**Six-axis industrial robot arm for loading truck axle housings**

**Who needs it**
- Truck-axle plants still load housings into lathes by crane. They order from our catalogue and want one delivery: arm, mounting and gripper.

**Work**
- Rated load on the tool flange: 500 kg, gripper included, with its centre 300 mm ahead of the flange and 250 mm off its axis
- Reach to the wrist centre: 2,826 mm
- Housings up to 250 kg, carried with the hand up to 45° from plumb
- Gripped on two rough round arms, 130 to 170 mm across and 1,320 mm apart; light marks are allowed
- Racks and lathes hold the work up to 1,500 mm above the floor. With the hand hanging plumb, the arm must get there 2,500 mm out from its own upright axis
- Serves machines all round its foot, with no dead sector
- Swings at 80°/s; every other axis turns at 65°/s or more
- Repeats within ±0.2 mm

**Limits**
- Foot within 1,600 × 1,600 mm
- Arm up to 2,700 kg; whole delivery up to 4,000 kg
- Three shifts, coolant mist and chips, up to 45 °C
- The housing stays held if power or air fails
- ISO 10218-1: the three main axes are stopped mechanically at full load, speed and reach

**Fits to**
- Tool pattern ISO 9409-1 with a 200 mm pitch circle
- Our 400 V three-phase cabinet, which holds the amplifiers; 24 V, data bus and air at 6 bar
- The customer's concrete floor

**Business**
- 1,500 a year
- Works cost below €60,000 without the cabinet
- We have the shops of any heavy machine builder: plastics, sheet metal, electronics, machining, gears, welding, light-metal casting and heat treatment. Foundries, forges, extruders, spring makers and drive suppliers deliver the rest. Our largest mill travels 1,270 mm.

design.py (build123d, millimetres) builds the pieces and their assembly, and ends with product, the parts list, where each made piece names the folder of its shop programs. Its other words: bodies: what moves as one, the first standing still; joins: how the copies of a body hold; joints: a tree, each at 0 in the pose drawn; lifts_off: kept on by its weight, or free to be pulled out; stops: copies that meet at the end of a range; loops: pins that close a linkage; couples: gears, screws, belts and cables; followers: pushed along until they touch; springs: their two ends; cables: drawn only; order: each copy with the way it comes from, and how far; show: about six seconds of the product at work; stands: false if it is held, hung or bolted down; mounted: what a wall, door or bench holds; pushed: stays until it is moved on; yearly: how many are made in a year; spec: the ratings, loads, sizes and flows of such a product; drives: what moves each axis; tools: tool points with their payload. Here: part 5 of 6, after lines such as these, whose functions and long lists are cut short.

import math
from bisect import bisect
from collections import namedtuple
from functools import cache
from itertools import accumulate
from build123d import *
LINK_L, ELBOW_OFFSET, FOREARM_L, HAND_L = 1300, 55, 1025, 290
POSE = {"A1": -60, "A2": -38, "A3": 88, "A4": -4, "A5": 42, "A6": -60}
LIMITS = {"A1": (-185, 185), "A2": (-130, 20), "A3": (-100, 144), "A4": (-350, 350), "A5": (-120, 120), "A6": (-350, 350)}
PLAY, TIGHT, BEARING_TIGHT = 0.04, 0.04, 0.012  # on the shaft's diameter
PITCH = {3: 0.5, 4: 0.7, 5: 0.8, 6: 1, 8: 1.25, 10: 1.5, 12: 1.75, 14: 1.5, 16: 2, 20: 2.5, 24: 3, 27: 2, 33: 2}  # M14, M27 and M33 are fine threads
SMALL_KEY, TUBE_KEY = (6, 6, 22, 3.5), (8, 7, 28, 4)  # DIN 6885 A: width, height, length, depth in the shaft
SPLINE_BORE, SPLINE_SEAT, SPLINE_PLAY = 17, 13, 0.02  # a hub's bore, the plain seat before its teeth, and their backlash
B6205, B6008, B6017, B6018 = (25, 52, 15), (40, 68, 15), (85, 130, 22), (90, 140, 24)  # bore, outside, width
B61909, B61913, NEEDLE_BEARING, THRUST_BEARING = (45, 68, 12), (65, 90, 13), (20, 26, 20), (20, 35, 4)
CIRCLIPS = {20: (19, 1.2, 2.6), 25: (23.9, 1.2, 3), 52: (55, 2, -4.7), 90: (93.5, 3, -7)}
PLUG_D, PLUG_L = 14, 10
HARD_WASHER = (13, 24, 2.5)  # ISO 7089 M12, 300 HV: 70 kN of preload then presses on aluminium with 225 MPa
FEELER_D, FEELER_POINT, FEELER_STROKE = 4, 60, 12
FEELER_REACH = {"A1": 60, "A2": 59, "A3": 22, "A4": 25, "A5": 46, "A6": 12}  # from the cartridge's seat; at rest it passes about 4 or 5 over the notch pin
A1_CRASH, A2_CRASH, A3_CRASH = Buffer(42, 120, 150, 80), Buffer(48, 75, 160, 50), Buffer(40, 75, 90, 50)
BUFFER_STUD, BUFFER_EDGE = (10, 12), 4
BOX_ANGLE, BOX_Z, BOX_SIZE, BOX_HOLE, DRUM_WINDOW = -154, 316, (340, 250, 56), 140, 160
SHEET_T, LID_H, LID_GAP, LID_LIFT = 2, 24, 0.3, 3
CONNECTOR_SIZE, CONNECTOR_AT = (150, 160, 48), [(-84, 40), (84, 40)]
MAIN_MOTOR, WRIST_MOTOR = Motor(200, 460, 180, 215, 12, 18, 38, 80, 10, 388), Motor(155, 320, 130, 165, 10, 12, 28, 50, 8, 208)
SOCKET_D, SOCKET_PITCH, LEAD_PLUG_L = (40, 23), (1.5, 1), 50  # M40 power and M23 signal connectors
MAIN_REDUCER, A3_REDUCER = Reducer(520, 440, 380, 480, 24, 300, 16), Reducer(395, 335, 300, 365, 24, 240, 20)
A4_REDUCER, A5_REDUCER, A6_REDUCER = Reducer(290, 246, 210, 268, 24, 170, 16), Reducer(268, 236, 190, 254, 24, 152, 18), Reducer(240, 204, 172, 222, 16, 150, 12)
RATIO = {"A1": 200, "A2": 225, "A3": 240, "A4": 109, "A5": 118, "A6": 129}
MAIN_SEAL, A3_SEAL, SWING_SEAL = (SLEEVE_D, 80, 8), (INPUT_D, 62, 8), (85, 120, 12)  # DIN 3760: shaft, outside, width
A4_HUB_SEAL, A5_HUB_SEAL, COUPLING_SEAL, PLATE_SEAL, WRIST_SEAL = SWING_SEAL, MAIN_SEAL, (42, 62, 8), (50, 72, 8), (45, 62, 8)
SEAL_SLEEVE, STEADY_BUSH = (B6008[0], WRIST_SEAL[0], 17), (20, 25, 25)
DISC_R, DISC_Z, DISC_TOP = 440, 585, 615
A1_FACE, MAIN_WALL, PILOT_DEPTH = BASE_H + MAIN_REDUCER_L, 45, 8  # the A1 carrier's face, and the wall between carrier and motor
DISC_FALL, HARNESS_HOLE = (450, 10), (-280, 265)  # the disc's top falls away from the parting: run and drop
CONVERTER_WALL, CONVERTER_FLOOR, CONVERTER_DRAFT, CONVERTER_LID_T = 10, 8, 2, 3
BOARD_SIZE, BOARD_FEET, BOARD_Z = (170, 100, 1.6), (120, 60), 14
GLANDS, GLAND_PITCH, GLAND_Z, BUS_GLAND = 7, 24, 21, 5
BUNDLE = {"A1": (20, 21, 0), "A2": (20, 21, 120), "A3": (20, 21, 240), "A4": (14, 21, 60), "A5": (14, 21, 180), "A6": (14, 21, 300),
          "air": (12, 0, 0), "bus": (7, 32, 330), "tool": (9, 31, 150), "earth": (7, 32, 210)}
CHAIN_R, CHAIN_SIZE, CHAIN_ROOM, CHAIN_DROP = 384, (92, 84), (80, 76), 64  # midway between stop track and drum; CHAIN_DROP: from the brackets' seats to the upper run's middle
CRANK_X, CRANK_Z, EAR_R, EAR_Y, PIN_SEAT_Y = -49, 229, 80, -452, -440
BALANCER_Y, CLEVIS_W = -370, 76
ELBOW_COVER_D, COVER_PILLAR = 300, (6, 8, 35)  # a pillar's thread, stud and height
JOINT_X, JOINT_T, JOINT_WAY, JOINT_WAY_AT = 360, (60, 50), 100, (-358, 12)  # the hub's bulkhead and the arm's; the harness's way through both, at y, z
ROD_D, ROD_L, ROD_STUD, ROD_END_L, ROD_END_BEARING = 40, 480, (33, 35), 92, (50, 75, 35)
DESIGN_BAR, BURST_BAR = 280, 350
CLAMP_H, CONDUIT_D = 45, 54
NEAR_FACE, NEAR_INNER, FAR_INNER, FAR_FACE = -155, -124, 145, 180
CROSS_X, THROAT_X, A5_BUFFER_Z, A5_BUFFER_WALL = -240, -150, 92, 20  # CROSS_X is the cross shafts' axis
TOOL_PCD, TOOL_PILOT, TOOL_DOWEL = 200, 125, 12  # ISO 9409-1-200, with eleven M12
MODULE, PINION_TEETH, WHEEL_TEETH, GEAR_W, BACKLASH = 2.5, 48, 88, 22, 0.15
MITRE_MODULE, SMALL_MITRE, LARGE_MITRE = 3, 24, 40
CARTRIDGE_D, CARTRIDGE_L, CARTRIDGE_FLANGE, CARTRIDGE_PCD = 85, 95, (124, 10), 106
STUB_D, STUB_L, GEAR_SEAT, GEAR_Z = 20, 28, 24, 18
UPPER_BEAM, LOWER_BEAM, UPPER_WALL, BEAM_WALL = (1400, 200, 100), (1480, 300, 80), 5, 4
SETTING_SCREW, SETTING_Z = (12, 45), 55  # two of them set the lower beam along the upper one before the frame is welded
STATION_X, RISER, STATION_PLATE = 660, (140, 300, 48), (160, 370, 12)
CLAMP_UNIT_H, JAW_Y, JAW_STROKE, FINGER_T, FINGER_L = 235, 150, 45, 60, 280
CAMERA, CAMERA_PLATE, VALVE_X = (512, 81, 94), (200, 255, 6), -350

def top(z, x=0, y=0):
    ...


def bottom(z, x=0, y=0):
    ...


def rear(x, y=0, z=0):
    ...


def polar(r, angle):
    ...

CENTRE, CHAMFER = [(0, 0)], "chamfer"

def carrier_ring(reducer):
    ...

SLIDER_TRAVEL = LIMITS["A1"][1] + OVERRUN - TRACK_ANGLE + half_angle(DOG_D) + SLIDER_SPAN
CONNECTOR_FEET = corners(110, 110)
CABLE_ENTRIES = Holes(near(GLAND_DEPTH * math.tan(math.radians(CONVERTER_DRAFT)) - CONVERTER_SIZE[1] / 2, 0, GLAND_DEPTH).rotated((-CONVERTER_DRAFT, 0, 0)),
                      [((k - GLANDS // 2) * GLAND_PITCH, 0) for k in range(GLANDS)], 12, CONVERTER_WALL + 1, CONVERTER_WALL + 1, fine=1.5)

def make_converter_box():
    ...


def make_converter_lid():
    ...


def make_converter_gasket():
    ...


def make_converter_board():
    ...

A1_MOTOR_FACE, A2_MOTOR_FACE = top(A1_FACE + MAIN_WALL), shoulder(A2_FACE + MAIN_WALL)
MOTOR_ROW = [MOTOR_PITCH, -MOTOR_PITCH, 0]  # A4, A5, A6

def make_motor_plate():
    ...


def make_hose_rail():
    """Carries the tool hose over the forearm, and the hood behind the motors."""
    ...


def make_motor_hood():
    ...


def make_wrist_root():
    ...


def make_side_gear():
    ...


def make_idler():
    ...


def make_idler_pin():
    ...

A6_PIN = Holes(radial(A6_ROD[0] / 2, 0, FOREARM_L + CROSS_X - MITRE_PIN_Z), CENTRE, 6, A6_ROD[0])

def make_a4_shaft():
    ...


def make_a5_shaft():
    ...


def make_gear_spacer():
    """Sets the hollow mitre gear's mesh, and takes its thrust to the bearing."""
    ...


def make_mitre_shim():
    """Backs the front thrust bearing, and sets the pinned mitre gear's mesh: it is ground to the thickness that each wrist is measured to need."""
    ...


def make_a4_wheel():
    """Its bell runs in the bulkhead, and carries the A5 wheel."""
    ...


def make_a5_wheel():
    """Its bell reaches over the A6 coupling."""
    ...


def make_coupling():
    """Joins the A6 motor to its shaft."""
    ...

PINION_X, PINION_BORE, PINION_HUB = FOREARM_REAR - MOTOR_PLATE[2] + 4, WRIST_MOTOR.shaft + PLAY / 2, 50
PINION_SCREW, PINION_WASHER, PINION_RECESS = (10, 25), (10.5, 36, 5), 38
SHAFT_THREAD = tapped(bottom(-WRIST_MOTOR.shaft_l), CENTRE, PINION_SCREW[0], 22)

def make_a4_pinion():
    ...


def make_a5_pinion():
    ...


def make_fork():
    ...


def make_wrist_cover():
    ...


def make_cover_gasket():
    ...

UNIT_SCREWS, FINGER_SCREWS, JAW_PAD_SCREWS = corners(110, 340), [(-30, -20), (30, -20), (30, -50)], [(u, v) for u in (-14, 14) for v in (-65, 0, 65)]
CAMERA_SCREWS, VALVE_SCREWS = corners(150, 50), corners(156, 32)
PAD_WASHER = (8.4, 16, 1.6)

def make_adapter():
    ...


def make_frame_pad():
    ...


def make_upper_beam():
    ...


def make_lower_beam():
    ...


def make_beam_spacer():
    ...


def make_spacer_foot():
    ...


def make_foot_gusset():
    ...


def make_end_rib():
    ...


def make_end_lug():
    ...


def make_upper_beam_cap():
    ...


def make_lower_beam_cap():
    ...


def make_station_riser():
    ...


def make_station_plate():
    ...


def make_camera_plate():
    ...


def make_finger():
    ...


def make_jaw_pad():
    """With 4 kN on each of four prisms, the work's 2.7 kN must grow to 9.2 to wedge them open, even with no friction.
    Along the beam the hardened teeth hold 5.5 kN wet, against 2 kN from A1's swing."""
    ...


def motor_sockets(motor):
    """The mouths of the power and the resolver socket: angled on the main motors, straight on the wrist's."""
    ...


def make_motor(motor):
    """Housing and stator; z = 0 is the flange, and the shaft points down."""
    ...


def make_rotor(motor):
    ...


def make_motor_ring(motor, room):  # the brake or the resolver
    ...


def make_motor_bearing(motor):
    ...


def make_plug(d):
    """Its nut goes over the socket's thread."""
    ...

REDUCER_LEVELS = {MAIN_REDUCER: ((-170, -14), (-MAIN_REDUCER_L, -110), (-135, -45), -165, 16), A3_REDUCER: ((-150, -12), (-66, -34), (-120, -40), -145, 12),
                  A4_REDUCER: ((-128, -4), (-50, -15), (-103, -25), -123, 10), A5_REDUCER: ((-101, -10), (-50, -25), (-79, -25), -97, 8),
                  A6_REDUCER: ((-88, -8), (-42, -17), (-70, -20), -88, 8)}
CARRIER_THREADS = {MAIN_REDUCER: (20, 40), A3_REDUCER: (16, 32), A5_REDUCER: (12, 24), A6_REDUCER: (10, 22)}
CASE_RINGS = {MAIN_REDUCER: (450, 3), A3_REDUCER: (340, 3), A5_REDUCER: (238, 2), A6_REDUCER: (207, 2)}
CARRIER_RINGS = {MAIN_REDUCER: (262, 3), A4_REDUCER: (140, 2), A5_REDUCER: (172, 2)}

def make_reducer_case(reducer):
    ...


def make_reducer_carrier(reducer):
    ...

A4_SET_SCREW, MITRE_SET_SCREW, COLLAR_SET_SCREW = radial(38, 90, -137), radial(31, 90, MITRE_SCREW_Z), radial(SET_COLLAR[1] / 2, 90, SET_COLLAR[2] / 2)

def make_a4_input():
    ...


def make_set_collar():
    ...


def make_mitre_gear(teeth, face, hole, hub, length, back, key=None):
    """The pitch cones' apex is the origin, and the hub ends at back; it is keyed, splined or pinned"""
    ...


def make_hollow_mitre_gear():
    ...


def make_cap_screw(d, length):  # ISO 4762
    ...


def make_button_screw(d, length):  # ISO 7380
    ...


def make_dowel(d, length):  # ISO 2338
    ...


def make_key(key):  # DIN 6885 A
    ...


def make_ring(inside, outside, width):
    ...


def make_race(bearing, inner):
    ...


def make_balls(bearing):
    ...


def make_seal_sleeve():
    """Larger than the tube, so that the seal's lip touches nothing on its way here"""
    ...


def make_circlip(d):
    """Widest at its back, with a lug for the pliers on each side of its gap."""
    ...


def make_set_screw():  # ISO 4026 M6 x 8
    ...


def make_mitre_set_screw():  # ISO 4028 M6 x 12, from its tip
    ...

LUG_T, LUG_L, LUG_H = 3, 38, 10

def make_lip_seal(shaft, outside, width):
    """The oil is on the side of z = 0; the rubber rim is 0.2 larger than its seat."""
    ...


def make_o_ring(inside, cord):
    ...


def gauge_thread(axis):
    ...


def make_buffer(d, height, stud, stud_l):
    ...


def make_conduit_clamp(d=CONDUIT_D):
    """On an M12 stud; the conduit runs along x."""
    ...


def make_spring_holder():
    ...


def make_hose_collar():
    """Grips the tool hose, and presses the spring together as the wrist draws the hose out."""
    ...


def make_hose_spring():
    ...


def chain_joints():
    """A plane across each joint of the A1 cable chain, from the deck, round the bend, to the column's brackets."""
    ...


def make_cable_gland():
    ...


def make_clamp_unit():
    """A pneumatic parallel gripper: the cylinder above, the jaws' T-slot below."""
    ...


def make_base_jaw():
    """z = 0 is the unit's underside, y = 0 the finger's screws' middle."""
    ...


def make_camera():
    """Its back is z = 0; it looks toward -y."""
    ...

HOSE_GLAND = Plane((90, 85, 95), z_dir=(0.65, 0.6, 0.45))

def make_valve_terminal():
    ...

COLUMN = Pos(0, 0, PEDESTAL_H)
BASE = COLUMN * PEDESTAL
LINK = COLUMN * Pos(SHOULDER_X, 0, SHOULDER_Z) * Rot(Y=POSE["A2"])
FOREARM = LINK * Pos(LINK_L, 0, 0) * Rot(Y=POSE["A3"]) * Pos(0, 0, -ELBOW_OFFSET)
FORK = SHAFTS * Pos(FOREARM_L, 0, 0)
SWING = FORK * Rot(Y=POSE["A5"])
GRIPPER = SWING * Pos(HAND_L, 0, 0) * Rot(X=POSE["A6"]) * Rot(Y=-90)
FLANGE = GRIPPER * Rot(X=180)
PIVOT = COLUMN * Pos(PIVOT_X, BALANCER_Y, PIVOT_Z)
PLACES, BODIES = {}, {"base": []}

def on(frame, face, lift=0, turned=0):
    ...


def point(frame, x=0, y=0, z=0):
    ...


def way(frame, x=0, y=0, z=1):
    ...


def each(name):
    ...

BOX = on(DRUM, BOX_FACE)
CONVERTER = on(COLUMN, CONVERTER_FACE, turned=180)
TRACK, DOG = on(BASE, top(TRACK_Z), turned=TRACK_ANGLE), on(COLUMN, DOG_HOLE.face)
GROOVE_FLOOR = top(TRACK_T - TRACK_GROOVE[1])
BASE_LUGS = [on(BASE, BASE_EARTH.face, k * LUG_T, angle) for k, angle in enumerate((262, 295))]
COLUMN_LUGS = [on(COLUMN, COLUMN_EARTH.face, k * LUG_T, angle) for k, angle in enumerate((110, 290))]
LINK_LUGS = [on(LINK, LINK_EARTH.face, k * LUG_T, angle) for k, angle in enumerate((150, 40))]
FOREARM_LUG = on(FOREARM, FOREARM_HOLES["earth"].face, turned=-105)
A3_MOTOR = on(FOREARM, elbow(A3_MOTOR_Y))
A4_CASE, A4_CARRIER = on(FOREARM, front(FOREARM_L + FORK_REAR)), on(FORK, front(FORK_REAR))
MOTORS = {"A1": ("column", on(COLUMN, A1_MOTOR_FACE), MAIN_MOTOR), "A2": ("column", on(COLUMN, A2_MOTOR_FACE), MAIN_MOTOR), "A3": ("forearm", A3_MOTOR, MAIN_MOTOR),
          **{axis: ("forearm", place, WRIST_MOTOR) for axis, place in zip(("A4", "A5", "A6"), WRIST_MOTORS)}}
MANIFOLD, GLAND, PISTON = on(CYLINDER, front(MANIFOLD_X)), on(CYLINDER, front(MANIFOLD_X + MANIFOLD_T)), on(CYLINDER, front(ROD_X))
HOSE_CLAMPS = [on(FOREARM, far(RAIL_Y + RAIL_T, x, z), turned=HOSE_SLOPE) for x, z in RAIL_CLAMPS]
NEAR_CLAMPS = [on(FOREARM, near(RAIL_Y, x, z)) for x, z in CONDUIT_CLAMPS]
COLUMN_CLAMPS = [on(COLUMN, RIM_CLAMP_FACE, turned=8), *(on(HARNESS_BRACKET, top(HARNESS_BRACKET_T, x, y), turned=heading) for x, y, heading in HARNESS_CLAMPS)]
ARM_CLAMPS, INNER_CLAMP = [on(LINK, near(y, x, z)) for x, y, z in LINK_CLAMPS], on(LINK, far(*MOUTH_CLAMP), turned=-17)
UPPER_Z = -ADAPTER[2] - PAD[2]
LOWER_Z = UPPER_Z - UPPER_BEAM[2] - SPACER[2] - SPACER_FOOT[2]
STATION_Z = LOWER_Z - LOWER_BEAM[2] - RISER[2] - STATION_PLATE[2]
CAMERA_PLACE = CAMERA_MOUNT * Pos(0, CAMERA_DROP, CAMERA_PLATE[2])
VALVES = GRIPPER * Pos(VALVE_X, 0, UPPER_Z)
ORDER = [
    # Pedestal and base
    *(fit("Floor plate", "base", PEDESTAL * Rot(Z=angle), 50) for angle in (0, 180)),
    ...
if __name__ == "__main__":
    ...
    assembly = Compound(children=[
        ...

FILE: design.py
        PLACES["Mitre shim"][0] * make_mitre_shim(),  # Mitre shim-1
        PLACES["Spring pin"][0] * make_ring(3.3, A6_PIN.d + TIGHT, 32),  # Spring pin-1
        *[place * make_ring(*THRUST_BEARING[:2], THRUST_BEARING[2] - PLAY) for place in PLACES["Thrust bearing"]],  # Thrust bearing
        PLACES["A5 shaft"][0] * make_a5_shaft(),  # A5 shaft-1
        PLACES["Steady bush"][0] * make_ring(STEADY_BUSH[0] + PLAY, STEADY_BUSH[1] - PLAY, STEADY_BUSH[2]),  # Steady bush-1
        PLACES["Seal sleeve"][0] * make_seal_sleeve(),  # Seal sleeve-1
        PLACES["Mitre set screw"][0] * make_mitre_set_screw(),  # Mitre set screw-1
        PLACES["Shaft seal 45"][0] * make_lip_seal(*WRIST_SEAL),  # Shaft seal 45-1
        *[place * make_ring(*NEEDLE_BEARING) for place in PLACES["Needle bearing"]],  # Needle bearing
        PLACES["Bearing 6008 outer ring"][0] * make_race(B6008, inner=False),  # Bearing 6008 outer ring-1
        PLACES["Bearing 6008 inner ring"][0] * make_race(B6008, inner=True),  # Bearing 6008 inner ring-1
        PLACES["Bearing 6008 balls"][0] * make_balls(B6008),  # Bearing 6008 balls-1
        PLACES["Gear spacer"][0] * make_gear_spacer(),  # Gear spacer-1
        *[place * make_key(TUBE_KEY) for place in PLACES["Tube key"]],  # Tube key
        PLACES["Hollow mitre gear"][0] * make_hollow_mitre_gear(),  # Hollow mitre gear-1
        *[place * make_set_screw() for place in PLACES["Set screw"]],  # Set screw
        PLACES["A4 shaft"][0] * make_a4_shaft(),  # A4 shaft-1
        PLACES["A4 reducer case"][0] * make_reducer_case(A4_REDUCER),  # A4 reducer case-1
        PLACES["A4 reducer carrier"][0] * make_reducer_carrier(A4_REDUCER),  # A4 reducer carrier-1
        PLACES["A4 reducer input"][0] * make_a4_input(),  # A4 reducer input-1
        PLACES["A4 carrier O-ring"][0] * make_o_ring(*CARRIER_RINGS[A4_REDUCER]),  # A4 carrier O-ring-1
        *[place * make_cap_screw(10, 150) for place in PLACES["Wrist root screw"]],  # Wrist root screw
        PLACES["Fork"][0] * make_fork(),  # Fork-1
        *[place * make_buffer(40, 8, 6, 7) for place in PLACES["Wrist buffer"]],  # Wrist buffer
        PLACES["Large mitre gear"][0] * make_mitre_gear(LARGE_MITRE, 20, SPLINE_BORE, 32, GEAR_SEAT, FAR_FACE - CARTRIDGE_L),  # Large mitre gear-1
        *[place * make_cap_screw(12, 55) for place in PLACES["A5 carrier screw"]],  # A5 carrier screw
        *[place * make_side_gear() for place in PLACES["Side gear"]],  # Side gear
        *[place * make_idler_pin() for place in PLACES["Idler pin"]],  # Idler pin
        *[place * make_idler() for place in PLACES["Idler"]],  # Idler
        *[place * make_circlip(52) for place in PLACES["Circlip 52"]],  # Circlip 52
        *[place * make_cover_gasket() for place in PLACES["Cover gasket"]],  # Cover gasket
        *[place * make_wrist_cover() for place in PLACES["Wrist cover"]],  # Wrist cover
        *[place * make_cap_screw(8, 30) for place in PLACES["Cover screw"]],  # Cover screw
        PLACES["Set collar"][0] * make_set_collar(),  # Set collar-1
        *[place * make_cap_screw(12, 140) for place in PLACES["A4 carrier screw"]],  # A4 carrier screw
        PLACES["Wrist root"][0] * make_wrist_root(),  # Wrist root-1
        PLACES["Bearing 6018 outer ring"][0] * make_race(B6018, inner=False),  # Bearing 6018 outer ring-1
        PLACES["Bearing 6018 inner ring"][0] * make_race(B6018, inner=True),  # Bearing 6018 inner ring-1
        PLACES["Bearing 6018 balls"][0] * make_balls(B6018),  # Bearing 6018 balls-1
        PLACES["A4 wheel"][0] * make_a4_wheel(),  # A4 wheel-1
        PLACES["Bearing 61913 outer ring"][0] * make_race(B61913, inner=False),  # Bearing 61913 outer ring-1
        PLACES["Bearing 61913 inner ring"][0] * make_race(B61913, inner=True),  # Bearing 61913 inner ring-1
        PLACES["Bearing 61913 balls"][0] * make_balls(B61913),  # Bearing 61913 balls-1
        PLACES["A5 wheel"][0] * make_a5_wheel(),  # A5 wheel-1
        PLACES["Bearing 61909 outer ring"][0] * make_race(B61909, inner=False),  # Bearing 61909 outer ring-1
        PLACES["Bearing 61909 inner ring"][0] * make_race(B61909, inner=True),  # Bearing 61909 inner ring-1
        PLACES["Bearing 61909 balls"][0] * make_balls(B61909),  # Bearing 61909 balls-1
        PLACES["Coupling"][0] * make_coupling(),  # Coupling-1
        PLACES["Shaft seal 42"][0] * make_lip_seal(*COUPLING_SEAL),  # Shaft seal 42-1
        PLACES["Shaft seal 50"][0] * make_lip_seal(*PLATE_SEAL),  # Shaft seal 50-1
        *[place * make_dowel(8, 28) for place in PLACES["Plate dowel"]],  # Plate dowel
        PLACES["Motor plate"][0] * make_motor_plate(),  # Motor plate-1
        *[place * make_cap_screw(8, 40) for place in PLACES["Plate screw"]],  # Plate screw
        *[place * make_motor(WRIST_MOTOR) for place in PLACES["Wrist motor"]],  # Wrist motor
        *[place * make_motor_ring(WRIST_MOTOR, 1) for place in PLACES["Wrist brake"]],  # Wrist brake
        *[place * make_motor_ring(WRIST_MOTOR, 2) for place in PLACES["Wrist resolver"]],  # Wrist resolver
        *[place * make_motor_bearing(WRIST_MOTOR) for place in PLACES["Wrist motor bearing"]],  # Wrist motor bearing
        *[place * make_rotor(WRIST_MOTOR) for place in PLACES["Wrist rotor"]],  # Wrist rotor
        PLACES["A4 pinion"][0] * make_a4_pinion(),  # A4 pinion-1
        PLACES["A5 pinion"][0] * make_a5_pinion(),  # A5 pinion-1
        *[place * make_ring(*PINION_WASHER) for place in PLACES["Pinion washer"]],  # Pinion washer
        *[place * make_cap_screw(*PINION_SCREW) for place in PLACES["Pinion screw"]],  # Pinion screw
        *[place * make_cap_screw(10, 30) for place in PLACES["Wrist motor screw"]],  # Wrist motor screw
        PLACES["Spring holder"][0] * make_spring_holder(),  # Spring holder-1
        PLACES["Hose spring"][0] * make_hose_spring(),  # Hose spring-1
        PLACES["Hose collar"][0] * make_hose_collar(),  # Hose collar-1
        PLACES["Hose guide"][0] * make_conduit_clamp(CONDUIT_D + 2),  # Hose guide-1
        PLACES["Hose rail"][0] * make_hose_rail(),  # Hose rail-1
        PLACES["Motor hood"][0] * make_motor_hood(),  # Motor hood-1
        *[place * make_cap_screw(12, 50) for place in PLACES["Rail screw"]],  # Rail screw
        PLACES["Converter box"][0] * make_converter_box(),  # Converter box-1
        *[place * make_cable_gland() for place in PLACES["Cable gland"]],  # Cable gland
        *[place * make_ring(6.2, 10, 1) for place in PLACES["Sealing washer"]],  # Sealing washer
        *[place * make_cap_screw(6, 20) for place in PLACES["Converter screw"]],  # Converter screw
        PLACES["Converter board"][0] * make_converter_board(),  # Converter board-1
        *[place * make_cap_screw(3, 8) for place in PLACES["Board screw"]],  # Board screw
        PLACES["Converter gasket"][0] * make_converter_gasket(),  # Converter gasket-1
        PLACES["Converter lid"][0] * make_converter_lid(),  # Converter lid-1
        *[place * make_button_screw(4, 12) for place in PLACES["Converter lid screw"]],  # Converter lid screw
        *[place * make_plug(SOCKET_D[0]) for place in PLACES["Power plug"]],  # Power plug
        *[place * make_plug(SOCKET_D[1]) for place in PLACES["Resolver plug"]],  # Resolver plug
        PLACES["Tool dowel"][0] * make_dowel(TOOL_DOWEL, 24),  # Tool dowel-1
        PLACES["Adapter"][0] * make_adapter(),  # Adapter-1
        *[place * make_ring(*HARD_WASHER) for place in PLACES["Hard washer"]],  # Hard washer
        *[place * make_cap_screw(12, 35) for place in PLACES["Adapter screw"]],  # Adapter screw
        PLACES["Lower beam"][0] * make_lower_beam(),  # Lower beam-1
        *[place * make_beam_spacer() for place in PLACES["Beam spacer"]],  # Beam spacer
        *[place * make_spacer_foot() for place in PLACES["Spacer foot"]],  # Spacer foot
        *[place * make_foot_gusset() for place in PLACES["Foot gusset"]],  # Foot gusset
        *[place * make_end_rib() for place in PLACES["End rib"]],  # End rib
        *[place * make_end_lug() for place in PLACES["End lug"]],  # End lug
        *[place * make_cap_screw(*SETTING_SCREW) for place in PLACES["Setting screw"]],  # Setting screw
        *[place * make_upper_beam_cap() for place in PLACES["Upper beam cap"]],  # Upper beam cap
        *[place * make_lower_beam_cap() for place in PLACES["Lower beam cap"]],  # Lower beam cap
        PLACES["Upper beam"][0] * make_upper_beam(),  # Upper beam-1
        PLACES["Frame pad"][0] * make_frame_pad(),  # Frame pad-1
        *[place * make_station_riser() for place in PLACES["Station riser"]],  # Station riser
        *[place * make_station_plate() for place in PLACES["Station plate"]],  # Station plate
        PLACES["Camera plate"][0] * make_camera_plate(),  # Camera plate-1
        PLACES["Camera"][0] * make_camera(),  # Camera-1
        *[place * make_cap_screw(6, 16) for place in PLACES["Camera screw"]],  # Camera screw
        PLACES["Valve terminal"][0] * make_valve_terminal(),  # Valve terminal-1
        *[place * make_cap_screw(4, 12) for place in PLACES["Valve screw"]],  # Valve screw
        *[place * make_clamp_unit() for place in PLACES["Clamp unit"]],  # Clamp unit
        *[place * make_base_jaw() for place in PLACES["Base jaw"]],  # Base jaw
        *[place * make_cap_screw(12, 35) for place in PLACES["Clamp unit screw"]],  # Clamp unit screw
        *[place * make_finger() for place in PLACES["Finger"]],  # Finger
        *[place * make_dowel(TOOL_DOWEL, 24) for place in PLACES["Finger dowel"]],  # Finger dowel
        *[place * make_cap_screw(12, 90) for place in PLACES["Finger screw"]],  # Finger screw
        *[place * make_jaw_pad() for place in PLACES["Jaw pad"]],  # Jaw pad
        *[place * make_ring(*PAD_WASHER) for place in PLACES["Pad washer"]],  # Pad washer
        *[place * make_cap_screw(8, 130) for place in PLACES["Pad screw"]],  # Pad screw
        *[place * make_dowel(TOOL_DOWEL, 24) for place in PLACES["Frame dowel"]],  # Frame dowel
        *[place * make_cap_screw(12, 50) for place in PLACES["Frame screw"]],  # Frame screw
    ])

# ======== The product
ORANGE, BLACK, GREY = "#f2502c paint", "#1b1e23 paint", "#c3c9d0 paint"
IRON, S235, S355, DC01, C45 = "ductile iron", "mild steel S235", "structural steel S355", "steel DC01", "steel C45"
GEAR_STEEL, CRMO, A356, ALU = "case-hardening steel 16MnCr5", "alloy steel 42CrMo4", "aluminium A356", "aluminium 6061-T6"


def made(material, finish, *names):
    return {name: {"folder": name.lower().replace(" ", "_"), "material": material, "finish": finish} for name in names}


def bought(what, grams, finish="steel", material="steel", **more):
    return {"bought": what, "grams": grams, "finish": finish, "material": material, **more}


def stud(d, length):
    return [{"male": True, "d": d, "pitch": PITCH[d], "from": [0, 0, 0], "to": [0, 0, -length]}]


def threads(face, at, d, length):
    return [{"male": False, "d": d, "pitch": PITCH[d], "from": point(face.location, u, v), "to": point(face.location, u, v, -length)} for u, v in at]


EFFICIENCY, SPUR_RATIO = 0.85, WHEEL_TEETH / PINION_TEETH
MOTOR_TORQUE = {MAIN_MOTOR: (80, 150), WRIST_MOTOR: (32, 60)}  # N m: lasting at standstill, and at the amplifier's peak current
# N m that a reducer of each size bears in holding and in speeding up; its life is reckoned for a mean of 0.4 of this
REDUCER_TORQUE = {"A1": 30000, "A2": 30000, "A3": 17500, "A4": 6200, "A5": 6000, "A6": 4000}
RATED_KG, GRIPPER_KG = 500, 220  # on the tool flange in all, and the gripper's share of it
SPEED = {"A1": 90, "A2": 80, "A3": 75, "A4": 90, "A5": 83, "A6": 130}  # degrees a second, at 3000 rpm of the motor or less

def reducer_unit(axis, reducer, grams, kind="cycloidal reducer"):
    what = f"{kind} {RATIO[axis]}:1, {REDUCER_TORQUE[axis]} N m, twice that in an emergency stop, with main bearings and seals"
    tapped_ring = {"threads": threads(top(0), carrier_ring(reducer), *CARRIER_THREADS[reducer])} if reducer in CARRIER_THREADS else {}
    set_screw = {"threads": threads(A4_SET_SCREW, CENTRE, 6, 8)} if axis == "A4" else {}
    return {f"{axis} reducer case": bought(what, grams[0], ORANGE), f"{axis} reducer carrier": bought(what, grams[1], **tapped_ring),
            f"{axis} reducer input": bought(what, grams[2], **set_screw)}


def servo(axis, name, number, stage=1, **more):
    """The motor's torque times the ratio, less the losses, or what the reducer bears if that is less."""
    rated, peak = (min(10 * math.floor(torque * RATIO[axis] * stage * EFFICIENCY / 10), REDUCER_TORQUE[axis]) for torque in MOTOR_TORQUE[MOTORS[axis][2]])
    return {"joint": axis, "by": [f"{name} motor-{number}", f"{name} rotor-{number}"], "rated": rated, "peak": peak, "speed": SPEED[axis], "brake": True, **more}


def socket_thread(k, face=None):
    frame = face.location if face else Location()
    return {"male": bool(face), "d": SOCKET_D[k], "pitch": SOCKET_PITCH[k], "from": point(frame), "to": point(frame, z=-10)}


def motor_unit(name, kilowatts, size, grams, **shaft):
    what = "AC servomotor 400 V, {} kW at 3000 rpm, {} N m at standstill, {} N m peak, with shaft seal, 24 V brake and resolver".format(kilowatts, *MOTOR_TORQUE[size])
    return {f"{name} motor": bought(what, grams[0], "#3b4350 paint", threads=[socket_thread(*pair) for pair in enumerate(motor_sockets(size))]),
            f"{name} rotor": bought(what, grams[1], **shaft),
            **{f"{name} {part}": bought(what, mass) for part, mass in zip(("brake", "resolver", "motor bearing"), grams[2:])}}


def bearing_unit(number, size, grams, suffix):
    what = "deep groove ball bearing {}{}, {} x {} x {}".format(number, suffix, *size)
    return {f"Bearing {number} {part}": bought(what, round(share * grams)) for part, share in (("outer ring", 0.53), ("inner ring", 0.35), ("balls", 0.12))}


GRIPPER_UNIT = "pneumatic cylinder as a parallel gripper, 6 bar, 8 kN, jaws geared by rack and pinion, with two switches and check valves that keep the grip"
ROD_END_UNIT = "screw-on rod end M33 x 2, bore 50, with a sealed PTFE-fabric spherical bearing GE 50 UK-2RS that needs no grease, 440 kN dynamic"
PIECES = {
    **made(S235, GREY, "Floor plate", "Pedestal shell", "Pedestal rib", "Pedestal top", "Frame pad", "Upper beam", "Lower beam", "Beam spacer", "Station riser",
           "Station plate", "Camera plate", "Spacer foot", "Upper beam cap", "Lower beam cap", "Foot gusset", "End rib", "End lug"),
    **made(IRON, ORANGE, "Base", "Column", "Link arm", "Link hub", "Wrist root", "Fork", "Swing housing"),
    **made(A356, ORANGE, "Forearm", "Wrist cover"),
    **made(A356, BLACK, "Converter box"),
    **made(ALU, ORANGE, "Motor plate"),
    **made(ALU, "aluminium", "Adapter", "Finger"),
    **made(DC01, BLACK, "Front drum", "Rear drum", "Connection box", "Box saddle", "Connection lid", "Converter lid"),
    **made(DC01, ORANGE, "Elbow cover"),
    **made(S355, "#4a525e paint", "Hose rail"),
    **made(S235, "#4a525e paint", "Motor hood"),
    **made(S355, BLACK, "Cylinder eye", "Cylinder barrel", "Manifold", "Pivot cap", "Harness bracket"),
    **made(IRON, "cast iron", "Piston"),
    **made(IRON, BLACK, "Gland"),
    **made(C45, "chrome", "Piston rod"),
    **made(C45, "steel", "Cartridge", "A4 shaft", "A5 shaft", "Gear spacer", "Coupling"),
    **made(S355, "steel", "Mitre shim"),
    **made(C45, "blackened steel", "Rod spacer", "Gauge holder"),
    **made(S355, "blackened steel", "Stop track"),
    **made(CRMO, "steel", "A6 shaft", "Cross shaft", "Idler pin", "Notch pin"),
    **made(CRMO, "blackened steel", "Pivot pin", "Rod pin", "Tool flange", "Stop pin", "Stop dog", "Stop slider"),
    **made(GEAR_STEEL, "steel", "Side gear", "Idler", "A4 wheel", "A5 wheel", "A4 pinion", "A5 pinion", "Jaw pad"),
    **made("rubber NBR", "black rubber", "Cover gasket", "Converter gasket"),
    **made("FR4", "green", "Converter board"),
    **motor_unit("Main", 14, MAIN_MOTOR, (38000, 15000, 6200, 400, 400)),
    **motor_unit("Wrist", 6.5, WRIST_MOTOR, (16000, 5600, 2800, 300, 290), threads=threads(*SHAFT_THREAD[:3], SHAFT_THREAD.thread)),
    **reducer_unit("A1", MAIN_REDUCER, (62000, 118000, 2300)),
    **reducer_unit("A2", MAIN_REDUCER, (62000, 118000, 2300)),
    **reducer_unit("A3", A3_REDUCER, (23000, 64000, 4000)),
    **reducer_unit("A4", A4_REDUCER, (14500, 23500, 2400), "closed and greased hollow cycloidal reducer"),
    **reducer_unit("A5", A5_REDUCER, (11500, 17000, 250)),
    **reducer_unit("A6", A6_REDUCER, (6800, 14500, 350)),
    **bearing_unit(6205, B6205, 130, " C4"),
    **bearing_unit(6008, B6008, 190, " C3"),
    **bearing_unit(6017, B6017, 900, "-2RS C3"),
    **bearing_unit(6018, B6018, 1150, " C3"),
    **bearing_unit(61909, B61909, 140, " C3"),
    **bearing_unit(61913, B61913, 220, " C3"),
    **{f"Pivot bearing {part} ring": bought("spherical plain bearing GE 60 UK, 60 x 90 x 44, outer ring 36 wide, PTFE-lined", 520) for part in ("outer", "inner")},
    "Needle bearing": bought("drawn cup needle bearing HK 2020-2RS, 20 x 26 x 20", 24),
    "Thrust bearing": bought("needle thrust bearing AXK 2035 with two washers, 20 x 35 x 4", 15),
    "Steady bush": bought("oiled sintered bronze bush ISO 2795, 20 x 25 x 25", 30, "bronze", "sintered bronze"),
    "Seal sleeve": bought("hardened and plunge-ground inner ring for a shaft seal, 40 x 45 x 17, with square-edged bore", 43),
    "Power plug": bought("keyed power plug M40, 3 poles 75 A, earth and brake pins", 220, "nickel", "zinc", threads=[socket_thread(0)]),
    "Resolver plug": bought("keyed signal plug M23, 12 poles", 80, "nickel", "zinc", threads=[socket_thread(1)]),
    "Mitre gear": bought("ground mitre gear, module 3, 24 teeth, bore 20 splined to order", 330),
    "Pinned mitre gear": bought("ground mitre gear, module 3, 24 teeth, bore 20 with a cross hole", 350),
    "Large mitre gear": bought("ground mitre gear, module 3, 40 teeth, bore 20 splined to order", 1000),
    "Hollow mitre gear": bought("ground mitre gear, module 3, 40 teeth, bore 40 with keyway and M6", 1200, threads=threads(MITRE_SET_SCREW, CENTRE, 6, 11)),
    "Small key": bought("parallel key DIN 6885 A 6 x 6 x 22", 6),
    "Tube key": bought("parallel key DIN 6885 A 8 x 7 x 28", 12),
    **{f"Circlip {d}": bought(f"circlip DIN {471 if width > 0 else 472} {d} x {thickness}", round(d * d / 300), "blackened steel", "spring steel", flexible=True)
       for d, (_, thickness, width) in CIRCLIPS.items()},
    "Spring pin": bought("coiled spring pin ISO 8748 6 x 32", 5, "blackened steel", "spring steel"),
    "Set collar": bought("set collar DIN 705 A, 20 x 32 x 14", 52, "zinc steel", threads=threads(COLLAR_SET_SCREW, CENTRE, 6, 6)),
    "Set screw": {"bought": "ISO4026 M6x8", "finish": "blackened steel"},
    "Mitre set screw": bought("set screw ISO 4028 M6 x 12, with dog point", 2, "blackened steel", threads=[{"male": True, "d": 6, "pitch": 1, "from": [0, 0, 12], "to": [0, 0, 3]}]),
    **{f"Shaft seal {size[0]}": bought("radial shaft seal {} x {} x {}".format(*size), grams, "black rubber", "rubber FKM")
       for size, grams in ((A3_SEAL, 22), (COUPLING_SEAL, 21), (WRIST_SEAL, 19), (PLATE_SEAL, 27), (MAIN_SEAL, 30), (SWING_SEAL, 90))},
    "Guide strip": bought("piston guide strip 9.7 x 1.5 for bore 80, bronze-filled PTFE", 11, "#6b5a45 plastic", "PTFE", flexible=True),
    "Barrel band": bought("stainless band clip 100 x 9, for the pressure warning tag", 16, "stainless steel", "stainless steel", flexible=True),
    "Piston seal": bought("hydraulic piston seal 80 x 70 x 6", 9, "black rubber", "rubber NBR"),
    "Rod seal": bought("hydraulic rod seal 40 x 48 x 6", 4, "black rubber", "rubber NBR"),
    "Gland O-ring": {"bought": "ORING 75x3"},
    "Piston O-ring": {"bought": "ORING 39x3"},
    **{f"{name} {side} O-ring": {"bought": "ORING {}x{}".format(*sizes[reducer])}
       for name, reducer in zip(("Main", "A3", "A4", "A5", "A6"), REDUCER_LEVELS) for side, sizes in (("case", CASE_RINGS), ("carrier", CARRIER_RINGS)) if reducer in sizes},
    "Sealing washer": bought("copper sealing ring DIN 7603 A 6 x 10 x 1", 0.4, "copper", "copper"),
    "Bellows": bought("rod bellows 40 / 108, 50 to 430 long, with its two clips", 250, "black rubber", "rubber NBR"),
    "Rod end": bought(ROD_END_UNIT, 2500, BLACK, threads=threads(rear(-ROD_END_L), CENTRE, ROD_STUD[0], ROD_STUD[1] + 4)),
    "Rod end ball": bought(ROD_END_UNIT, 560),
    "Accumulator": bought(f"hydraulic diaphragm accumulator 3.5 l, {BURST_BAR} bar working pressure, M27 x 2 stud with its face seal", 13000, BLACK, threads=stud(27, 18)),
    "Pressure gauge": bought("pressure gauge 63, 0 to 400 bar, M14 x 1.5 stud with its face seal", 210, "stainless steel", threads=stud(PLUG_D, 12)),
    "Filling valve": bought(f"filling valve with bursting disc, {BURST_BAR} bar, M14 x 1.5 stud with its face seal", 110, "zinc steel", threads=stud(PLUG_D, 12)),
    "Oil plug": bought("screw plug DIN 906 M14 x 1.5", 10, "zinc steel", threads=stud(PLUG_D, PLUG_L)),
    **{f"{axis} gauge cartridge": bought(f"mastering gauge cartridge M8 with a sprung, hardened and pointed feeler, reach {reach}, stroke {FEELER_STROKE}, with cap",
                                         16 + reach // 4, "zinc steel", threads=stud(8, gauge_thread(axis))) for axis, reach in FEELER_REACH.items()},
    **{name: bought("polyurethane buffer sleeve 50 x 70 x 55, 92 Shore A", 125, finish, "polyurethane rubber")
       for name, finish in (("Stop buffer", "#f2502c plastic"), ("Elbow buffer", "black plastic"))},
    **{name: bought("one-shot crash buffer {} x {}, steel crush tube, {} kN over {} of stroke, M10 stud".format(*size), grams, finish, threads=stud(*BUFFER_STUD))
       for name, size, grams, finish in (("Track buffer", A1_CRASH, 430, "zinc steel"), ("A2 crash buffer", A2_CRASH, 360, ORANGE), ("A3 crash buffer", A3_CRASH, 270, ORANGE))},
    "Cover pillar": bought("hexagon spacer M6 x 35, male and female", 22, "zinc steel", threads=stud(*COVER_PILLAR[:2]) + threads(top(COVER_PILLAR[2]), CENTRE, 6, 12)),
    "Wrist buffer": bought("stop buffer 40 x 8, polyurethane on a steel plate, M6", 35, "black plastic", threads=stud(6, 7)),
    "Conduit clamp": bought("conduit clamp 54, steel M12 stud", 180, "black plastic", "PA6", threads=stud(12, 12)),
    "Cable chain": bought("self-supporting circular cable chain, inside 80 x 76, bend radius 128, 31 links, with its foot", 4300, "black plastic", "PA6"),
    "Chain bracket": bought("driver bracket for a cable chain 92 wide, M12 stud", 280, "zinc steel", threads=stud(12, 12)),
    "Hose spring": bought("compression spring, wire 5, outside 70, 24 coils, free length 700", 760, "zinc steel", "spring steel"),
    "Spring holder": bought("sliding guide for conduit 54 with a spring seat, steel M12 stud", 210, "black plastic", "PA6", threads=stud(12, 12)),
    "Hose guide": bought("sliding guide for conduit 54, steel M12 stud", 180, "black plastic", "PA6", threads=stud(12, 12)),
    "Hose collar": bought("split collar for conduit 54 with a spring seat", 75, "black plastic", "PA6"),
    "Harness grommet": bought("slit cable grommet 90 x 22, with a hole for each lead", 130, "black rubber", "rubber"),
    "Box grommet": bought("cable grommet 134 x 140 x 2", 20, "black rubber", "rubber"),
    "Cable gland": bought("EMC cable gland M12 x 1.5 for 7 mm, IP68", 15, "nickel", "brass", threads=[{**stud(12, 8)[0], "pitch": CABLE_ENTRIES.fine}]),
    "Earth lug": bought("ring terminal M8 for a 16 mm2 earth lead", 8, "tin", "copper"),
    "Motor connector": bought("heavy-duty motor connector, 6 x 3 poles 75 A 690 V, earth and brake pins, keyed, potted", 1500, "#aab0b8 paint", "aluminium",
                              threads=threads(bottom(0), CONNECTOR_FEET, 4, 10)),
    "Data connector": bought("heavy-duty data and media connector, 24 V 10 A, bus and air, keyed, potted", 1200, ORANGE, "aluminium",
                             threads=threads(bottom(0), CONNECTOR_FEET, 4, 10)),
    "Clamp unit": bought(GRIPPER_UNIT, 24000, "#a59c92 paint", "aluminium", threads=threads(top(0), UNIT_SCREWS, 12, 26)),
    "Base jaw": bought(GRIPPER_UNIT, 3300, "#7d838c paint", "aluminium",
                       threads=threads(rear(FINGER_T / 2, 0, -20), [(u, -v) for u, v in FINGER_SCREWS], 12, 32)),
    "Camera": bought("3D camera 512 x 94 x 81, 24 V, gigabit Ethernet", 2600, "#aab0b8 paint", "aluminium", threads=threads(bottom(0), CAMERA_SCREWS, 6, 12)),
    "Valve terminal": bought("valve terminal 24 V, two 5/2 valves, four switch inputs, bus node", 1800, GREY, "aluminium"),
    "Pad washer": {"bought": "ISO7089 M8", "finish": "blackened steel"},
    "Hard washer": bought("hardened washer ISO 7089 M12, 300 HV", 6, "blackened steel"),
    "Pinion washer": bought("hardened shaft-end washer {} x {} x {}".format(*PINION_WASHER), 37, "blackened steel"),
    "Clinch nut": {"bought": "CLINCH M4"},
    "Track dowel": {"bought": "ISO2338 16x40"},
    **{name: {"bought": "ISO2338 20x60"} for name in ("Foot dowel", "Joint dowel")},
    **{name: {"bought": "ISO2338 8x28"} for name in ("Plate dowel", "Root dowel")},
    **{name: {"bought": "ISO2338 12x24"} for name in ("Head dowel", "Tool dowel", "Frame dowel", "Finger dowel")},
    # Cap screws are of class 12.9 and the foot bolts of 10.9, tightened by torque. Every screw, stud and plug gets a medium thread locker, which also seals it.
    # The motor plate, the wrist motors' flanges and the cartridges' flanges are set on liquid flange sealant, which is not drawn
    **{name: {"bought": what, "finish": "blackened steel"} for name, what in {
        "Main case screw": "ISO4762 M16x80", "Main carrier screw": "ISO4762 M20x80", "Main motor screw": "ISO4762 M12x40",
        "Piston screw": "ISO4762 M20x50", "Gland screw": "ISO4762 M10x30", "Cap screw": "ISO4762 M16x45", "Pin screw": "ISO4762 M8x20",
        "A3 case screw": "ISO4762 M12x60", "Cartridge screw": "ISO4762 M6x20", "A6 case screw": "ISO4762 M8x40", "Flange screw": "ISO4762 M10x35",
        "A5 case screw": "ISO4762 M8x40", "A5 carrier screw": "ISO4762 M12x55", "Cover screw": "ISO4762 M8x30",
        "A4 carrier screw": "ISO4762 M12x140", "Wrist root screw": "ISO4762 M10x150", "Plate screw": "ISO4762 M8x40",
        "Wrist motor screw": "ISO4762 M10x30", "Rail screw": "ISO4762 M12x50", "Converter screw": "ISO4762 M6x20", "Board screw": "ISO4762 M3x8",
        "Earth screw": "ISO4762 M8x16", "Adapter screw": "ISO4762 M12x35", "Camera screw": "ISO4762 M6x16", "Valve screw": "ISO4762 M4x12",
        "Clamp unit screw": "ISO4762 M12x35", "Finger screw": "ISO4762 M12x90", "Pad screw": "ISO4762 M8x130", "Frame screw": "ISO4762 M12x50",
        "Connector screw": "ISO4762 M4x10", "Drum screw": "ISO7380 M6x12", "Lid screw": "ISO7380 M4x8", "Converter lid screw": "ISO7380 M4x12",
        "Foot bolt": "ISO4017 M24x70", "Track screw": "ISO4762 M16x120", "Dog screw": "ISO4762 M20x45", "Chain screw": "ISO4762 M8x16", "Holder screw": "ISO4762 M6x20",
        "A3 carrier screw": "ISO4762 M16x65", "Bracket screw": "ISO4762 M12x30", "Elbow cover screw": "ISO7380 M6x10", "Setting screw": "ISO4762 M12x45",
        "Joint screw": "ISO4762 M20x100", "Pinion screw": "ISO4762 M10x25",
    }.items()},
}


def hinge(name, holder, moves, frame, axis):
    limits = {"range": [limit - POSE[name] for limit in LIMITS[name]]} if name in LIMITS else {}
    return {"name": name, "type": "hinge", "on": holder, "moves": moves, "at": point(frame), "axis": way(frame, *axis), **limits}


def spindle(name, holder, frame, axis):
    return hinge(name, holder, name, frame, axis)


def coupled_spindle(name, holder, frame, axis):
    return [spindle(f"{name} cage", holder, frame, axis), spindle(name, f"{name} cage", frame, axis)]


def geared(follows, drive, ratio, *between, **more):
    return {"follows": follows, "drive": drive, "ratio": ratio, "between": list(between), **more}


def joined(how, *pairs):
    return [[a, b, how] for a, b in pairs]


X, Y, Z = (1, 0, 0), (0, 1, 0), (0, 0, 1)
JAWS = ["jaw 1a", "jaw 1b", "jaw 2a", "jaw 2b"]
DRIVE_BEARINGS = [(6008, "A5 shaft-1", "A4 reducer carrier-1"), (6018, "A4 wheel-1", "Forearm-1"), (61913, "A5 wheel-1", "A4 wheel-1"), (61909, "Coupling-1", "A5 wheel-1")]


# ======== Harness
def via(body_name, frame, *stops):
    """Points of a route in a link's frame: x, y, z, and the heading where it matters."""
    return [(body_name, Vector(point(frame, *stop[:3])), Vector(way(frame, *stop[3:])) if stop[3:] else None) for stop in stops]


def clamped(body_name, clamp, heading=1, reach=24):
    return via(body_name, clamp, *((x * heading, 0, CLAMP_H, heading, 0, 0) for x in (-reach, reach)))


def lugged(body_name, lug, heading=-1):
    return via(body_name, lug, (LUG_L, 0, LUG_H, heading, 0, 0))


def plugged(axis, k):
    body_name, place, size = MOTORS[axis]
    return via(body_name, on(place, motor_sockets(size)[k]), (0, 0, LEAD_PLUG_L, 0, 0, -1))


def gland(k):
    """From the converter board's socket out of its box."""
    return (via("column", CONVERTER, (CABLE_ENTRIES.at[k][0], -BOARD_SIZE[1] / 2 + 2, GLAND_Z, 0, -1, 0))
            + via("column", PLACES["Cable gland"][GLANDS - 1 - k], *((0, 0, z, 0, 0, 1) for z in (-CONVERTER_WALL, 22))))


def headed(route):
    chords = [b[1] - a[1] for a, b in zip(route, route[1:])]
    return [(body_name, at, heading or (a / a.length ** 2 + b / b.length ** 2).normalized())
            for (body_name, at, heading), a, b in zip(route, chords[:1] + chords, chords + chords[-1:])]


def back(route):
    return [(body_name, at, -heading) for body_name, at, heading in headed(route)[::-1]]


def strand(route, r, angle, side=(0.3, 0.2, 1)):
    """One lead of a bundle, at r from its middle."""
    out, side = [], Vector(side)
    for body_name, at, heading in headed(route):
        side = (side - (heading + last) * (side.dot(heading) / (1 + last.dot(heading))) if out else side - heading * side.dot(heading)).normalized()
        out.append((body_name, at + side * polar(r, angle)[0] + heading.cross(side) * polar(r, angle)[1], last := heading))
    return out


def lead(d, finish, *routes):
    return {"d": d, "finish": finish, "through": [[body_name, [round(v, 1) for v in at], [round(v, 3) for v in heading]] for body_name, at, heading in headed(sum(routes, []))]}


# In the drum the cable chain lies on the deck, turns back, and hangs under the column, so that its bend rolls as A1 turns
DRUM_LOOP = (via("base", BOX, (0, 5, -15, 0.3, -0.2, -1)) + via("base", COLUMN, (*polar(CHAIN_R - 5, 293), 282, *polar(1, 23), 0))
             + [stop for k, joint in enumerate(chain_joints()) if k % 3 == 0 or k == 31
                for stop in via("base" if k < 12 else "column", on(COLUMN, joint), (0, 0, 0, 0, 0, 1))]
             + via("column", COLUMN, (-335, 165, 486, 0.4, 1, 0), *((*HARNESS_HOLE, z, 0, 0, 1) for z in (DISC_Z - 4, DISC_Z + 23))))
UNDER_TAIL = via("column", COLUMN, (-334, 190, 680, -0.6, -0.8, 0), (-400, 40, 648))
# From the bracket's last clamp the conduit hangs in a free loop, outside the counterbalance and its ear, up to the link arm's mouth.
ARM_CONDUIT = (via("column", COLUMN, (-415, -110, 650), (-395, -270, 656)) + clamped("column", COLUMN_CLAMPS[1]) + clamped("column", COLUMN_CLAMPS[2])
               + via("column", COLUMN, (215, -512, 635, 1, 0.1, 0.1)) + via("link arm", LINK, (-145, -420, -100, 0.62, 0.25, 0.75))
               + clamped("link arm", INNER_CLAMP) + via("link arm", LINK, (JOINT_X, *JOINT_WAY_AT, 1, 0, 0), (850, -335, 20), (1090, -335, 50), (1273, -425, 50), (1390, -460, -50))
               + via("forearm", FOREARM, (165, -390, 225), (205, -215, 320)) + clamped("forearm", NEAR_CLAMPS[1], -1))
# With the tool hose fitted, the cell's program keeps A4 and A6 within about half a turn each way.
TOOL_HOSE = (clamped("column", COLUMN_CLAMPS[0], reach=45) + via("column", COLUMN, (-465, -290, 630), (-365, -470, 640), (-200, -575, 650))
             + clamped("column", COLUMN_CLAMPS[3]) + via("column", COLUMN, (195, -595, 685), (325, -575, 775))
             + via("link arm", LINK, (-60, -525, 0)) + clamped("link arm", ARM_CLAMPS[0]) + clamped("link arm", ARM_CLAMPS[1])
             + via("link arm", LINK, (1150, -540, -62), (1290, -535, -245))
             + via("forearm", FOREARM, (275, -430, 195), (140, -320, 335), (-31, -160, 400)) + clamped("forearm", NEAR_CLAMPS[0], -1)
             + via("forearm", FOREARM, (-560, -95, 405, -1, 0, 0), (-745, 85, 460, 0, 1, 0.3), (-560, 255, 515, 1, 0, 0))
             + clamped("forearm", HOSE_CLAMPS[0]) + clamped("forearm", HOSE_CLAMPS[1]) + via("forearm", FOREARM, (680, 190, 240), (901, 285, -20))
             + via("flange", GRIPPER, (20, 290, 200)) + via("flange", on(VALVES, HOSE_GLAND), (0, 0, 0, 0, 0, -1)))
OVER_FOREARM = via("forearm", FOREARM, (-105, 50, 325, -0.4, 1, -0.2))
POWER, SIGNAL, AIR, EARTH, CONDUIT = "black rubber", "#33403a rubber", "#2c3a52 plastic", "#8fa31e plastic", "black plastic"


def in_drum(name):
    _, r, angle = BUNDLE[name]
    return back(strand(back(DRUM_LOOP), r, -angle, X))


def from_base(connector, name):
    loop = in_drum(name)
    (body_name, at, heading), = via("base", BOX, (CONNECTOR_AT[connector][0] * 1.25, CONNECTOR_AT[connector][1], BOX_SIZE[2] + LID_LIFT + CONNECTOR_SIZE[2] - 6, 0, 0, -1))
    aside = loop[0][1] - DRUM_LOOP[0][1]
    at += (aside - heading * aside.dot(heading)) * (0.85 if BUNDLE[name][1] < 25 else 0.6)
    return [(body_name, at, (heading + (loop[0][1] - at).normalized()).normalized())] + loop


def up_the_arm(r, angle):
    return strand(UNDER_TAIL + ARM_CONDUIT + OVER_FOREARM, r, angle)


ARM_EARTH = up_the_arm(0, 0)


def beside_motor(k, out):
    return via("forearm", FOREARM, (-260, 175 + out, 240 + MOTOR_ROW[k] / 4), (-500, 225 + out, MOTOR_ROW[k] + 20))


# Supply: the cabinet, which is left out, has six servo amplifiers on a 600 V link from 400 V three-phase, a 24 V 12 A brake supply and a 24 V 5 A control supply.
# It holds the main switch and a fuse or breaker for each rail; the converter board has a 1 A fuse of its own.
# Its two-channel stop circuit takes the amplifiers' torque off and drops the brakes.
# Motor connector: amplifiers A1 to A3 (40 A, 75 A peak) and their brake outputs (24 V 2 A), one cable 4 x 10 + 2 x 1 mm2 to each motor's power plug;
#   amplifiers A4 to A6 (17 A, 35 A peak) and their brake outputs (24 V 1 A), one cable 4 x 2.5 + 2 x 1 mm2 each.
#   Each motor is earthed by its cable; a 16 mm2 earth lead also runs to a screw on the base, and on to those on the column, the link arm and the forearm.
#   The drum's halves are bare under their screws, which earth them to the base.
# Data connector: 24 V 0.2 A and the RS-485 bus to the converter board, which excites and reads the six resolvers and winding thermistors, 4 x 2 x 0.25 mm2 each;
#   24 V 3 A with bus and Ethernet, and air at 6 bar, through the tool hose to the valve terminal.
# Valve terminal: two air tubes and two switch leads to each clamp unit, and the camera's lead (24 V 1.5 A, Ethernet).
CABLES = [
    lead(CONDUIT_D, CONDUIT, ARM_CONDUIT),
    lead(CONDUIT_D, CONDUIT, TOOL_HOSE),
    lead(20, POWER, from_base(0, "A1"), via("column", COLUMN, (-275, 270, 930), (-215, 170, 1200)), plugged("A1", 0)),
    lead(20, POWER, from_base(0, "A2"), via("column", COLUMN, (-190, 365, 735), (100, 490, 850), (320, 560, 980)), plugged("A2", 0)),
    lead(20, POWER, from_base(0, "A3"), up_the_arm(13.5, 45), via("forearm", FOREARM, (-190, 300, 240), (-175, 670, 190), (-145, 720, 100)), plugged("A3", 0)),
    *(lead(14, POWER, from_base(0, axis), up_the_arm(12.5, 135 + 90 * k), beside_motor(k, 12), plugged(axis, 0)) for k, axis in enumerate(("A4", "A5", "A6"))),
    lead(7, SIGNAL, from_base(1, "bus"), via("column", COLUMN, (-220, 275, 680)), back(gland(BUS_GLAND))),
    lead(7, SIGNAL, gland(6), via("column", COLUMN, (-214, 235, 714, -1, 0, 0), (-252, 238, 760, 0, 0, 1), (-245, 215, 1040), (-180, 60, 1220)), plugged("A1", 1)),
    lead(7, SIGNAL, gland(0), via("column", COLUMN, (-5, 275, 700), (120, 430, 840), (330, 535, 1045)), plugged("A2", 1)),
    *(lead(7, SIGNAL, gland(k + 1), via("column", COLUMN, (-115 - 22 * k, 250, 686 + 3 * k)), up_the_arm(20, 90 * k),
           beside_motor(k - 1, -8) if k else via("forearm", FOREARM, (-165, 300, 250), (-150, 660, 180), (-135, 690, 125)), plugged(axis, 1))
      for k, axis in enumerate(("A3", "A4", "A5", "A6"))),
    *(lead(d, finish, from_base(1, name), via("column", COLUMN, (-345, 255, 665), (-450, 170, 625)), strand(TOOL_HOSE, 9, angle))
      for d, finish, name, angle in ((12, AIR, "air", 0), (9, SIGNAL, "tool", 180))),
    lead(7, EARTH, from_base(0, "earth")[:2], via("base", BASE, (*polar(375, 196), 250)), lugged("base", BASE_LUGS[0])),
    lead(7, EARTH, lugged("base", BASE_LUGS[1], 1), via("base", BASE, (*polar(345, 205), 240)), in_drum("earth")[1:-3], lugged("column", COLUMN_LUGS[0])),
    lead(7, EARTH, lugged("column", COLUMN_LUGS[1], 1), via("column", COLUMN, (-316, 222, 552, 0.3, 1, 0)), in_drum("earth")[-2:], ARM_EARTH[:10], lugged("link arm", LINK_LUGS[0])),
    lead(7, EARTH, lugged("link arm", LINK_LUGS[1], 1), ARM_EARTH[12:], lugged("forearm", FOREARM_LUG)),
    *(lead(8, AIR, via("flange", VALVES, (side * 20 + end * 8, side * 65, 30, 0, side, 0), (side * 20 + end * 30, side * 190, -70), (end * 50, side * 190, -225)),
           via("flange", GRIPPER, *([(-160, side * 90, STATION_Z + 25), (300, side * 60, STATION_Z + 25)] if end > 0 else []),
               (end * (STATION_X - 89), side * 60, STATION_Z - 60, end, 0, 0)))
      for end in (-1, 1) for side in (-1, 1)),
    *(lead(5, "black rubber", via("flange", VALVES, (end * 45, side * 65, 18, 0, side, 0), (end * 60, side * 118, -15), (end * 150, side * 125, 4 - UPPER_BEAM[2], end, 0, 0)),
           via("flange", GRIPPER, (end * (STATION_X - 60), side * 130, UPPER_Z - UPPER_BEAM[2] + 4, end, 0, 0), (end * (STATION_X + 78), side * 135, LOWER_Z + 6, end, 0, 0),
               (end * (STATION_X + 105), side * 140, LOWER_Z - 25, 0, 0, -1),
               (end * (STATION_X + 92), side * 150, STATION_Z - 125, 0, 0, -1))) for end in (-1, 1) for side in (-1, 1)),
    lead(7, "black rubber", via("flange", VALVES, (15, -65, 60, 0, -1, 0), (90, -175, -50)), via("flange", CAMERA_PLACE, (-150, CAMERA[2] / 2 + 14, CAMERA[1] / 2, 0, -1, 0))),
]

product = {
    "name": "Six-axis industrial robot, 500 kg, on a pedestal with a beam gripper",
    "yearly": 1500,
    "pieces": PIECES,
    "bodies": BODIES,
    "joins": [
        *joined("weld",  # MAG fillets and butts
                each("Floor plate"), each("Pedestal shell"), *((a, b) for a in each("Pedestal shell") for b in each("Floor plate") + ["Pedestal top-1"]),
                *((rib, f"Pedestal shell-{2 if 2 <= k < 6 else 1}") for k, rib in enumerate(each("Pedestal rib"))),
                *((rib, f"Floor plate-{k // 4 + 1}") for k, rib in enumerate(each("Pedestal rib"))),
                ("Cylinder eye-1", "Cylinder barrel-1"), ("Manifold-1", "Cylinder barrel-1"), ("Motor hood-1", "Hose rail-1"),
                *((saddle, other) for saddle in each("Box saddle") for other in ("Rear drum-1", "Connection box-1")),
                *((spacer, "Upper beam-1") for spacer in each("Beam spacer")), *zip(each("Beam spacer"), each("Spacer foot")), ("Frame pad-1", "Upper beam-1"),
                *((foot, "Lower beam-1") for foot in each("Spacer foot")), *((cap, f"{name} beam-1") for name in ("Upper", "Lower") for cap in each(f"{name} beam cap")),
                *((small, "Lower beam-1") for small in each("Foot gusset") + each("End lug")), *((rib, "Upper beam cap-1") for rib in each("End rib")),
                *((riser, "Lower beam-1") for riser in each("Station riser")), *zip(each("Station plate"), each("Station riser")), ("Camera plate-1", "Lower beam-1")),
        *joined("press",
                *((dowel, "Pedestal top-1") for dowel in each("Foot dowel")), *((dowel, "Forearm-1") for dowel in each("Plate dowel")), ("Tool dowel-1", "Tool flange-1"),
                *zip(each("Notch pin"), ("Stop track-1", "Column-1", "Link arm-1", "Tool flange-1", "Swing housing-1", "Fork-1")),
                *((dowel, "A1 reducer case-1") for dowel in each("Track dowel")), *((dowel, "A3 reducer carrier-1") for dowel in each("Head dowel")),
                ("Root dowel-1", "Forearm-1"), *((dowel, "Link arm-1") for dowel in each("Joint dowel")), *((dowel, "Frame pad-1") for dowel in each("Frame dowel")),
                *((dowel, f"Base jaw-{k // 2 + 1}") for k, dowel in enumerate(each("Finger dowel"))),
                *zip(each("Shaft seal 60"), ("Column-1", "Column-1", "A4 wheel-1")), *zip(each("Shaft seal 85"), ("Swing housing-1", "Forearm-1")),
                ("Shaft seal 40-1", "Forearm-1"), ("Shaft seal 42-1", "A5 wheel-1"), ("Shaft seal 45-1", "A4 reducer carrier-1"), ("Shaft seal 50-1", "Motor plate-1"),
                *zip(each("Stop pin"), ("Column-1", "Forearm-1", "Forearm-1")), *zip(("Stop buffer-1", "Elbow buffer-1", "Stop buffer-2"), each("Stop pin")),
                ("Seal sleeve-1", "A5 shaft-1"), ("Piston seal-1", "Piston-1"), ("Harness grommet-1", "Column-1"), ("Pivot pin-1", "Column-1"),
                ("Pivot bearing outer ring-1", "Cylinder eye-1"), *((nut, "Connection box-1") for nut in each("Clinch nut")),
                *((f"Bearing 6205 outer ring-{k + 1}", f"Cartridge-{k // 2 + 1}") for k in range(10)),
                *((f"Bearing 6205 inner ring-{k + 1}", f"Cross shaft-{k // 2 + 1}") for k in range(10)),
                *zip(each("Bearing 6205 outer ring")[10:], each("Idler")), *zip(each("Bearing 6205 inner ring")[10:], each("Idler pin")),
                *((pin, "Fork-1") for pin in each("Idler pin")), ("Spring pin-1", "A6 shaft-1"), *((cup, "A5 shaft-1") for cup in each("Needle bearing")),
                ("Bearing 6017 outer ring-1", "Swing housing-1"), *((f"Bearing {number} inner ring-1", journal) for number, journal, _ in DRIVE_BEARINGS),
                ("Rod end ball-1", "Rod end-1"),
                *((seat, "Hose spring-1") for seat in ("Hose collar-1", "Spring holder-1"))),
        ["Bellows-1", "Gland-1", "press"],  # a clip squeezes this collar, and another one the collar on the rod
        ["Barrel band-1", "Cylinder barrel-1", "clamp"],
        *joined("glue",  # a removable bearing retainer
                ("Bearing 6017 inner ring-1", "Cartridge-2"), ("Steady bush-1", "A5 shaft-1"), *((f"Bearing {number} outer ring-1", seat) for number, _, seat in DRIVE_BEARINGS)),
    ],

    "joints": [
        # The ranges are the controller's; the buffers of A1, A2, A3 and A5 stand just beyond them, and are renewed after a crash.
        hinge("A1", "base", "column", COLUMN * Pos(0, 0, A1_FACE), Z),
        hinge("A2", "column", "link arm", LINK, Y),
        hinge("A3", "link arm", "forearm", LINK * Pos(LINK_L, 0, 0), Y),
        hinge("A4", "forearm", "fork", A4_CARRIER, Z),
        hinge("A5", "fork", "swing", FORK, Y),
        hinge("A6", "swing", "flange", FLANGE, Z),
        {**spindle("A1 stop", "base", on(TRACK, GROOVE_FLOOR), Z), "range": [-SLIDER_TRAVEL, SLIDER_TRAVEL], "lifts_off": True},  # it only lies in its track
        spindle("A1 rotor", "column", on(COLUMN, A1_MOTOR_FACE), Z),
        spindle("A2 rotor", "column", on(COLUMN, A2_MOTOR_FACE), Z),
        spindle("A3 rotor", "forearm", A3_MOTOR, Z),
        spindle("A4 shaft", "forearm", FOREARM, X),
        spindle("A4 rotor", "forearm", FOREARM * Pos(PINION_X, 0, MOTOR_ROW[0]), X),
        spindle("A5 input", "fork", FORK, Y),
        spindle("A5 idler", "fork", FORK * Pos(CROSS_X / 2, FAR_FACE), Y),
        spindle("A5 cross shaft", "fork", FORK * Pos(CROSS_X, 0), Y),
        spindle("A5 shaft", "fork", FORK * Pos(CROSS_X, 0), X),
        *coupled_spindle("A5 rotor", "forearm", FOREARM * Pos(PINION_X, 0, MOTOR_ROW[1]), X),
        spindle("A6 input", "swing", SWING, X),
        spindle("A6 axle", "swing", FORK, Y),
        *coupled_spindle("A6 idler", "fork", FORK * Pos(CROSS_X / 2, NEAR_FACE), Y),
        *coupled_spindle("A6 cross shaft", "fork", FORK * Pos(CROSS_X, 0), Y),
        *coupled_spindle("A6 shaft", "fork", FORK * Pos(CROSS_X, 0), X),
        spindle("cylinder", "column", PIVOT, Y),
        {"name": "rod", "type": "slide", "on": "cylinder", "moves": "rod", "at": point(GLAND), "axis": way(GLAND), "range": [-114, 263]},
        *({"name": name, "type": "slide", "on": "flange", "moves": name, "at": point(jaw), "axis": way(jaw, *Y), "range": [-30, JAW_STROKE]}
          for name, jaw in zip(JAWS, PLACES["Base jaw"])),
    ],
    "followers": [{"joint": "A1 stop", "between": ["Stop slider-1", "Stop dog-1"], "pushed": True}],
    "stops": [{"joint": "A1 stop", "at": side * SLIDER_TRAVEL, "between": ["Stop slider-1", buffer]} for side, buffer in zip((-1, 1), each("Track buffer"))],
    "loops": [{"between": ["rod", "link arm"], "at": point(LINK, CRANK_X, BALANCER_Y, CRANK_Z), "axis": [0, 1, 0]}],
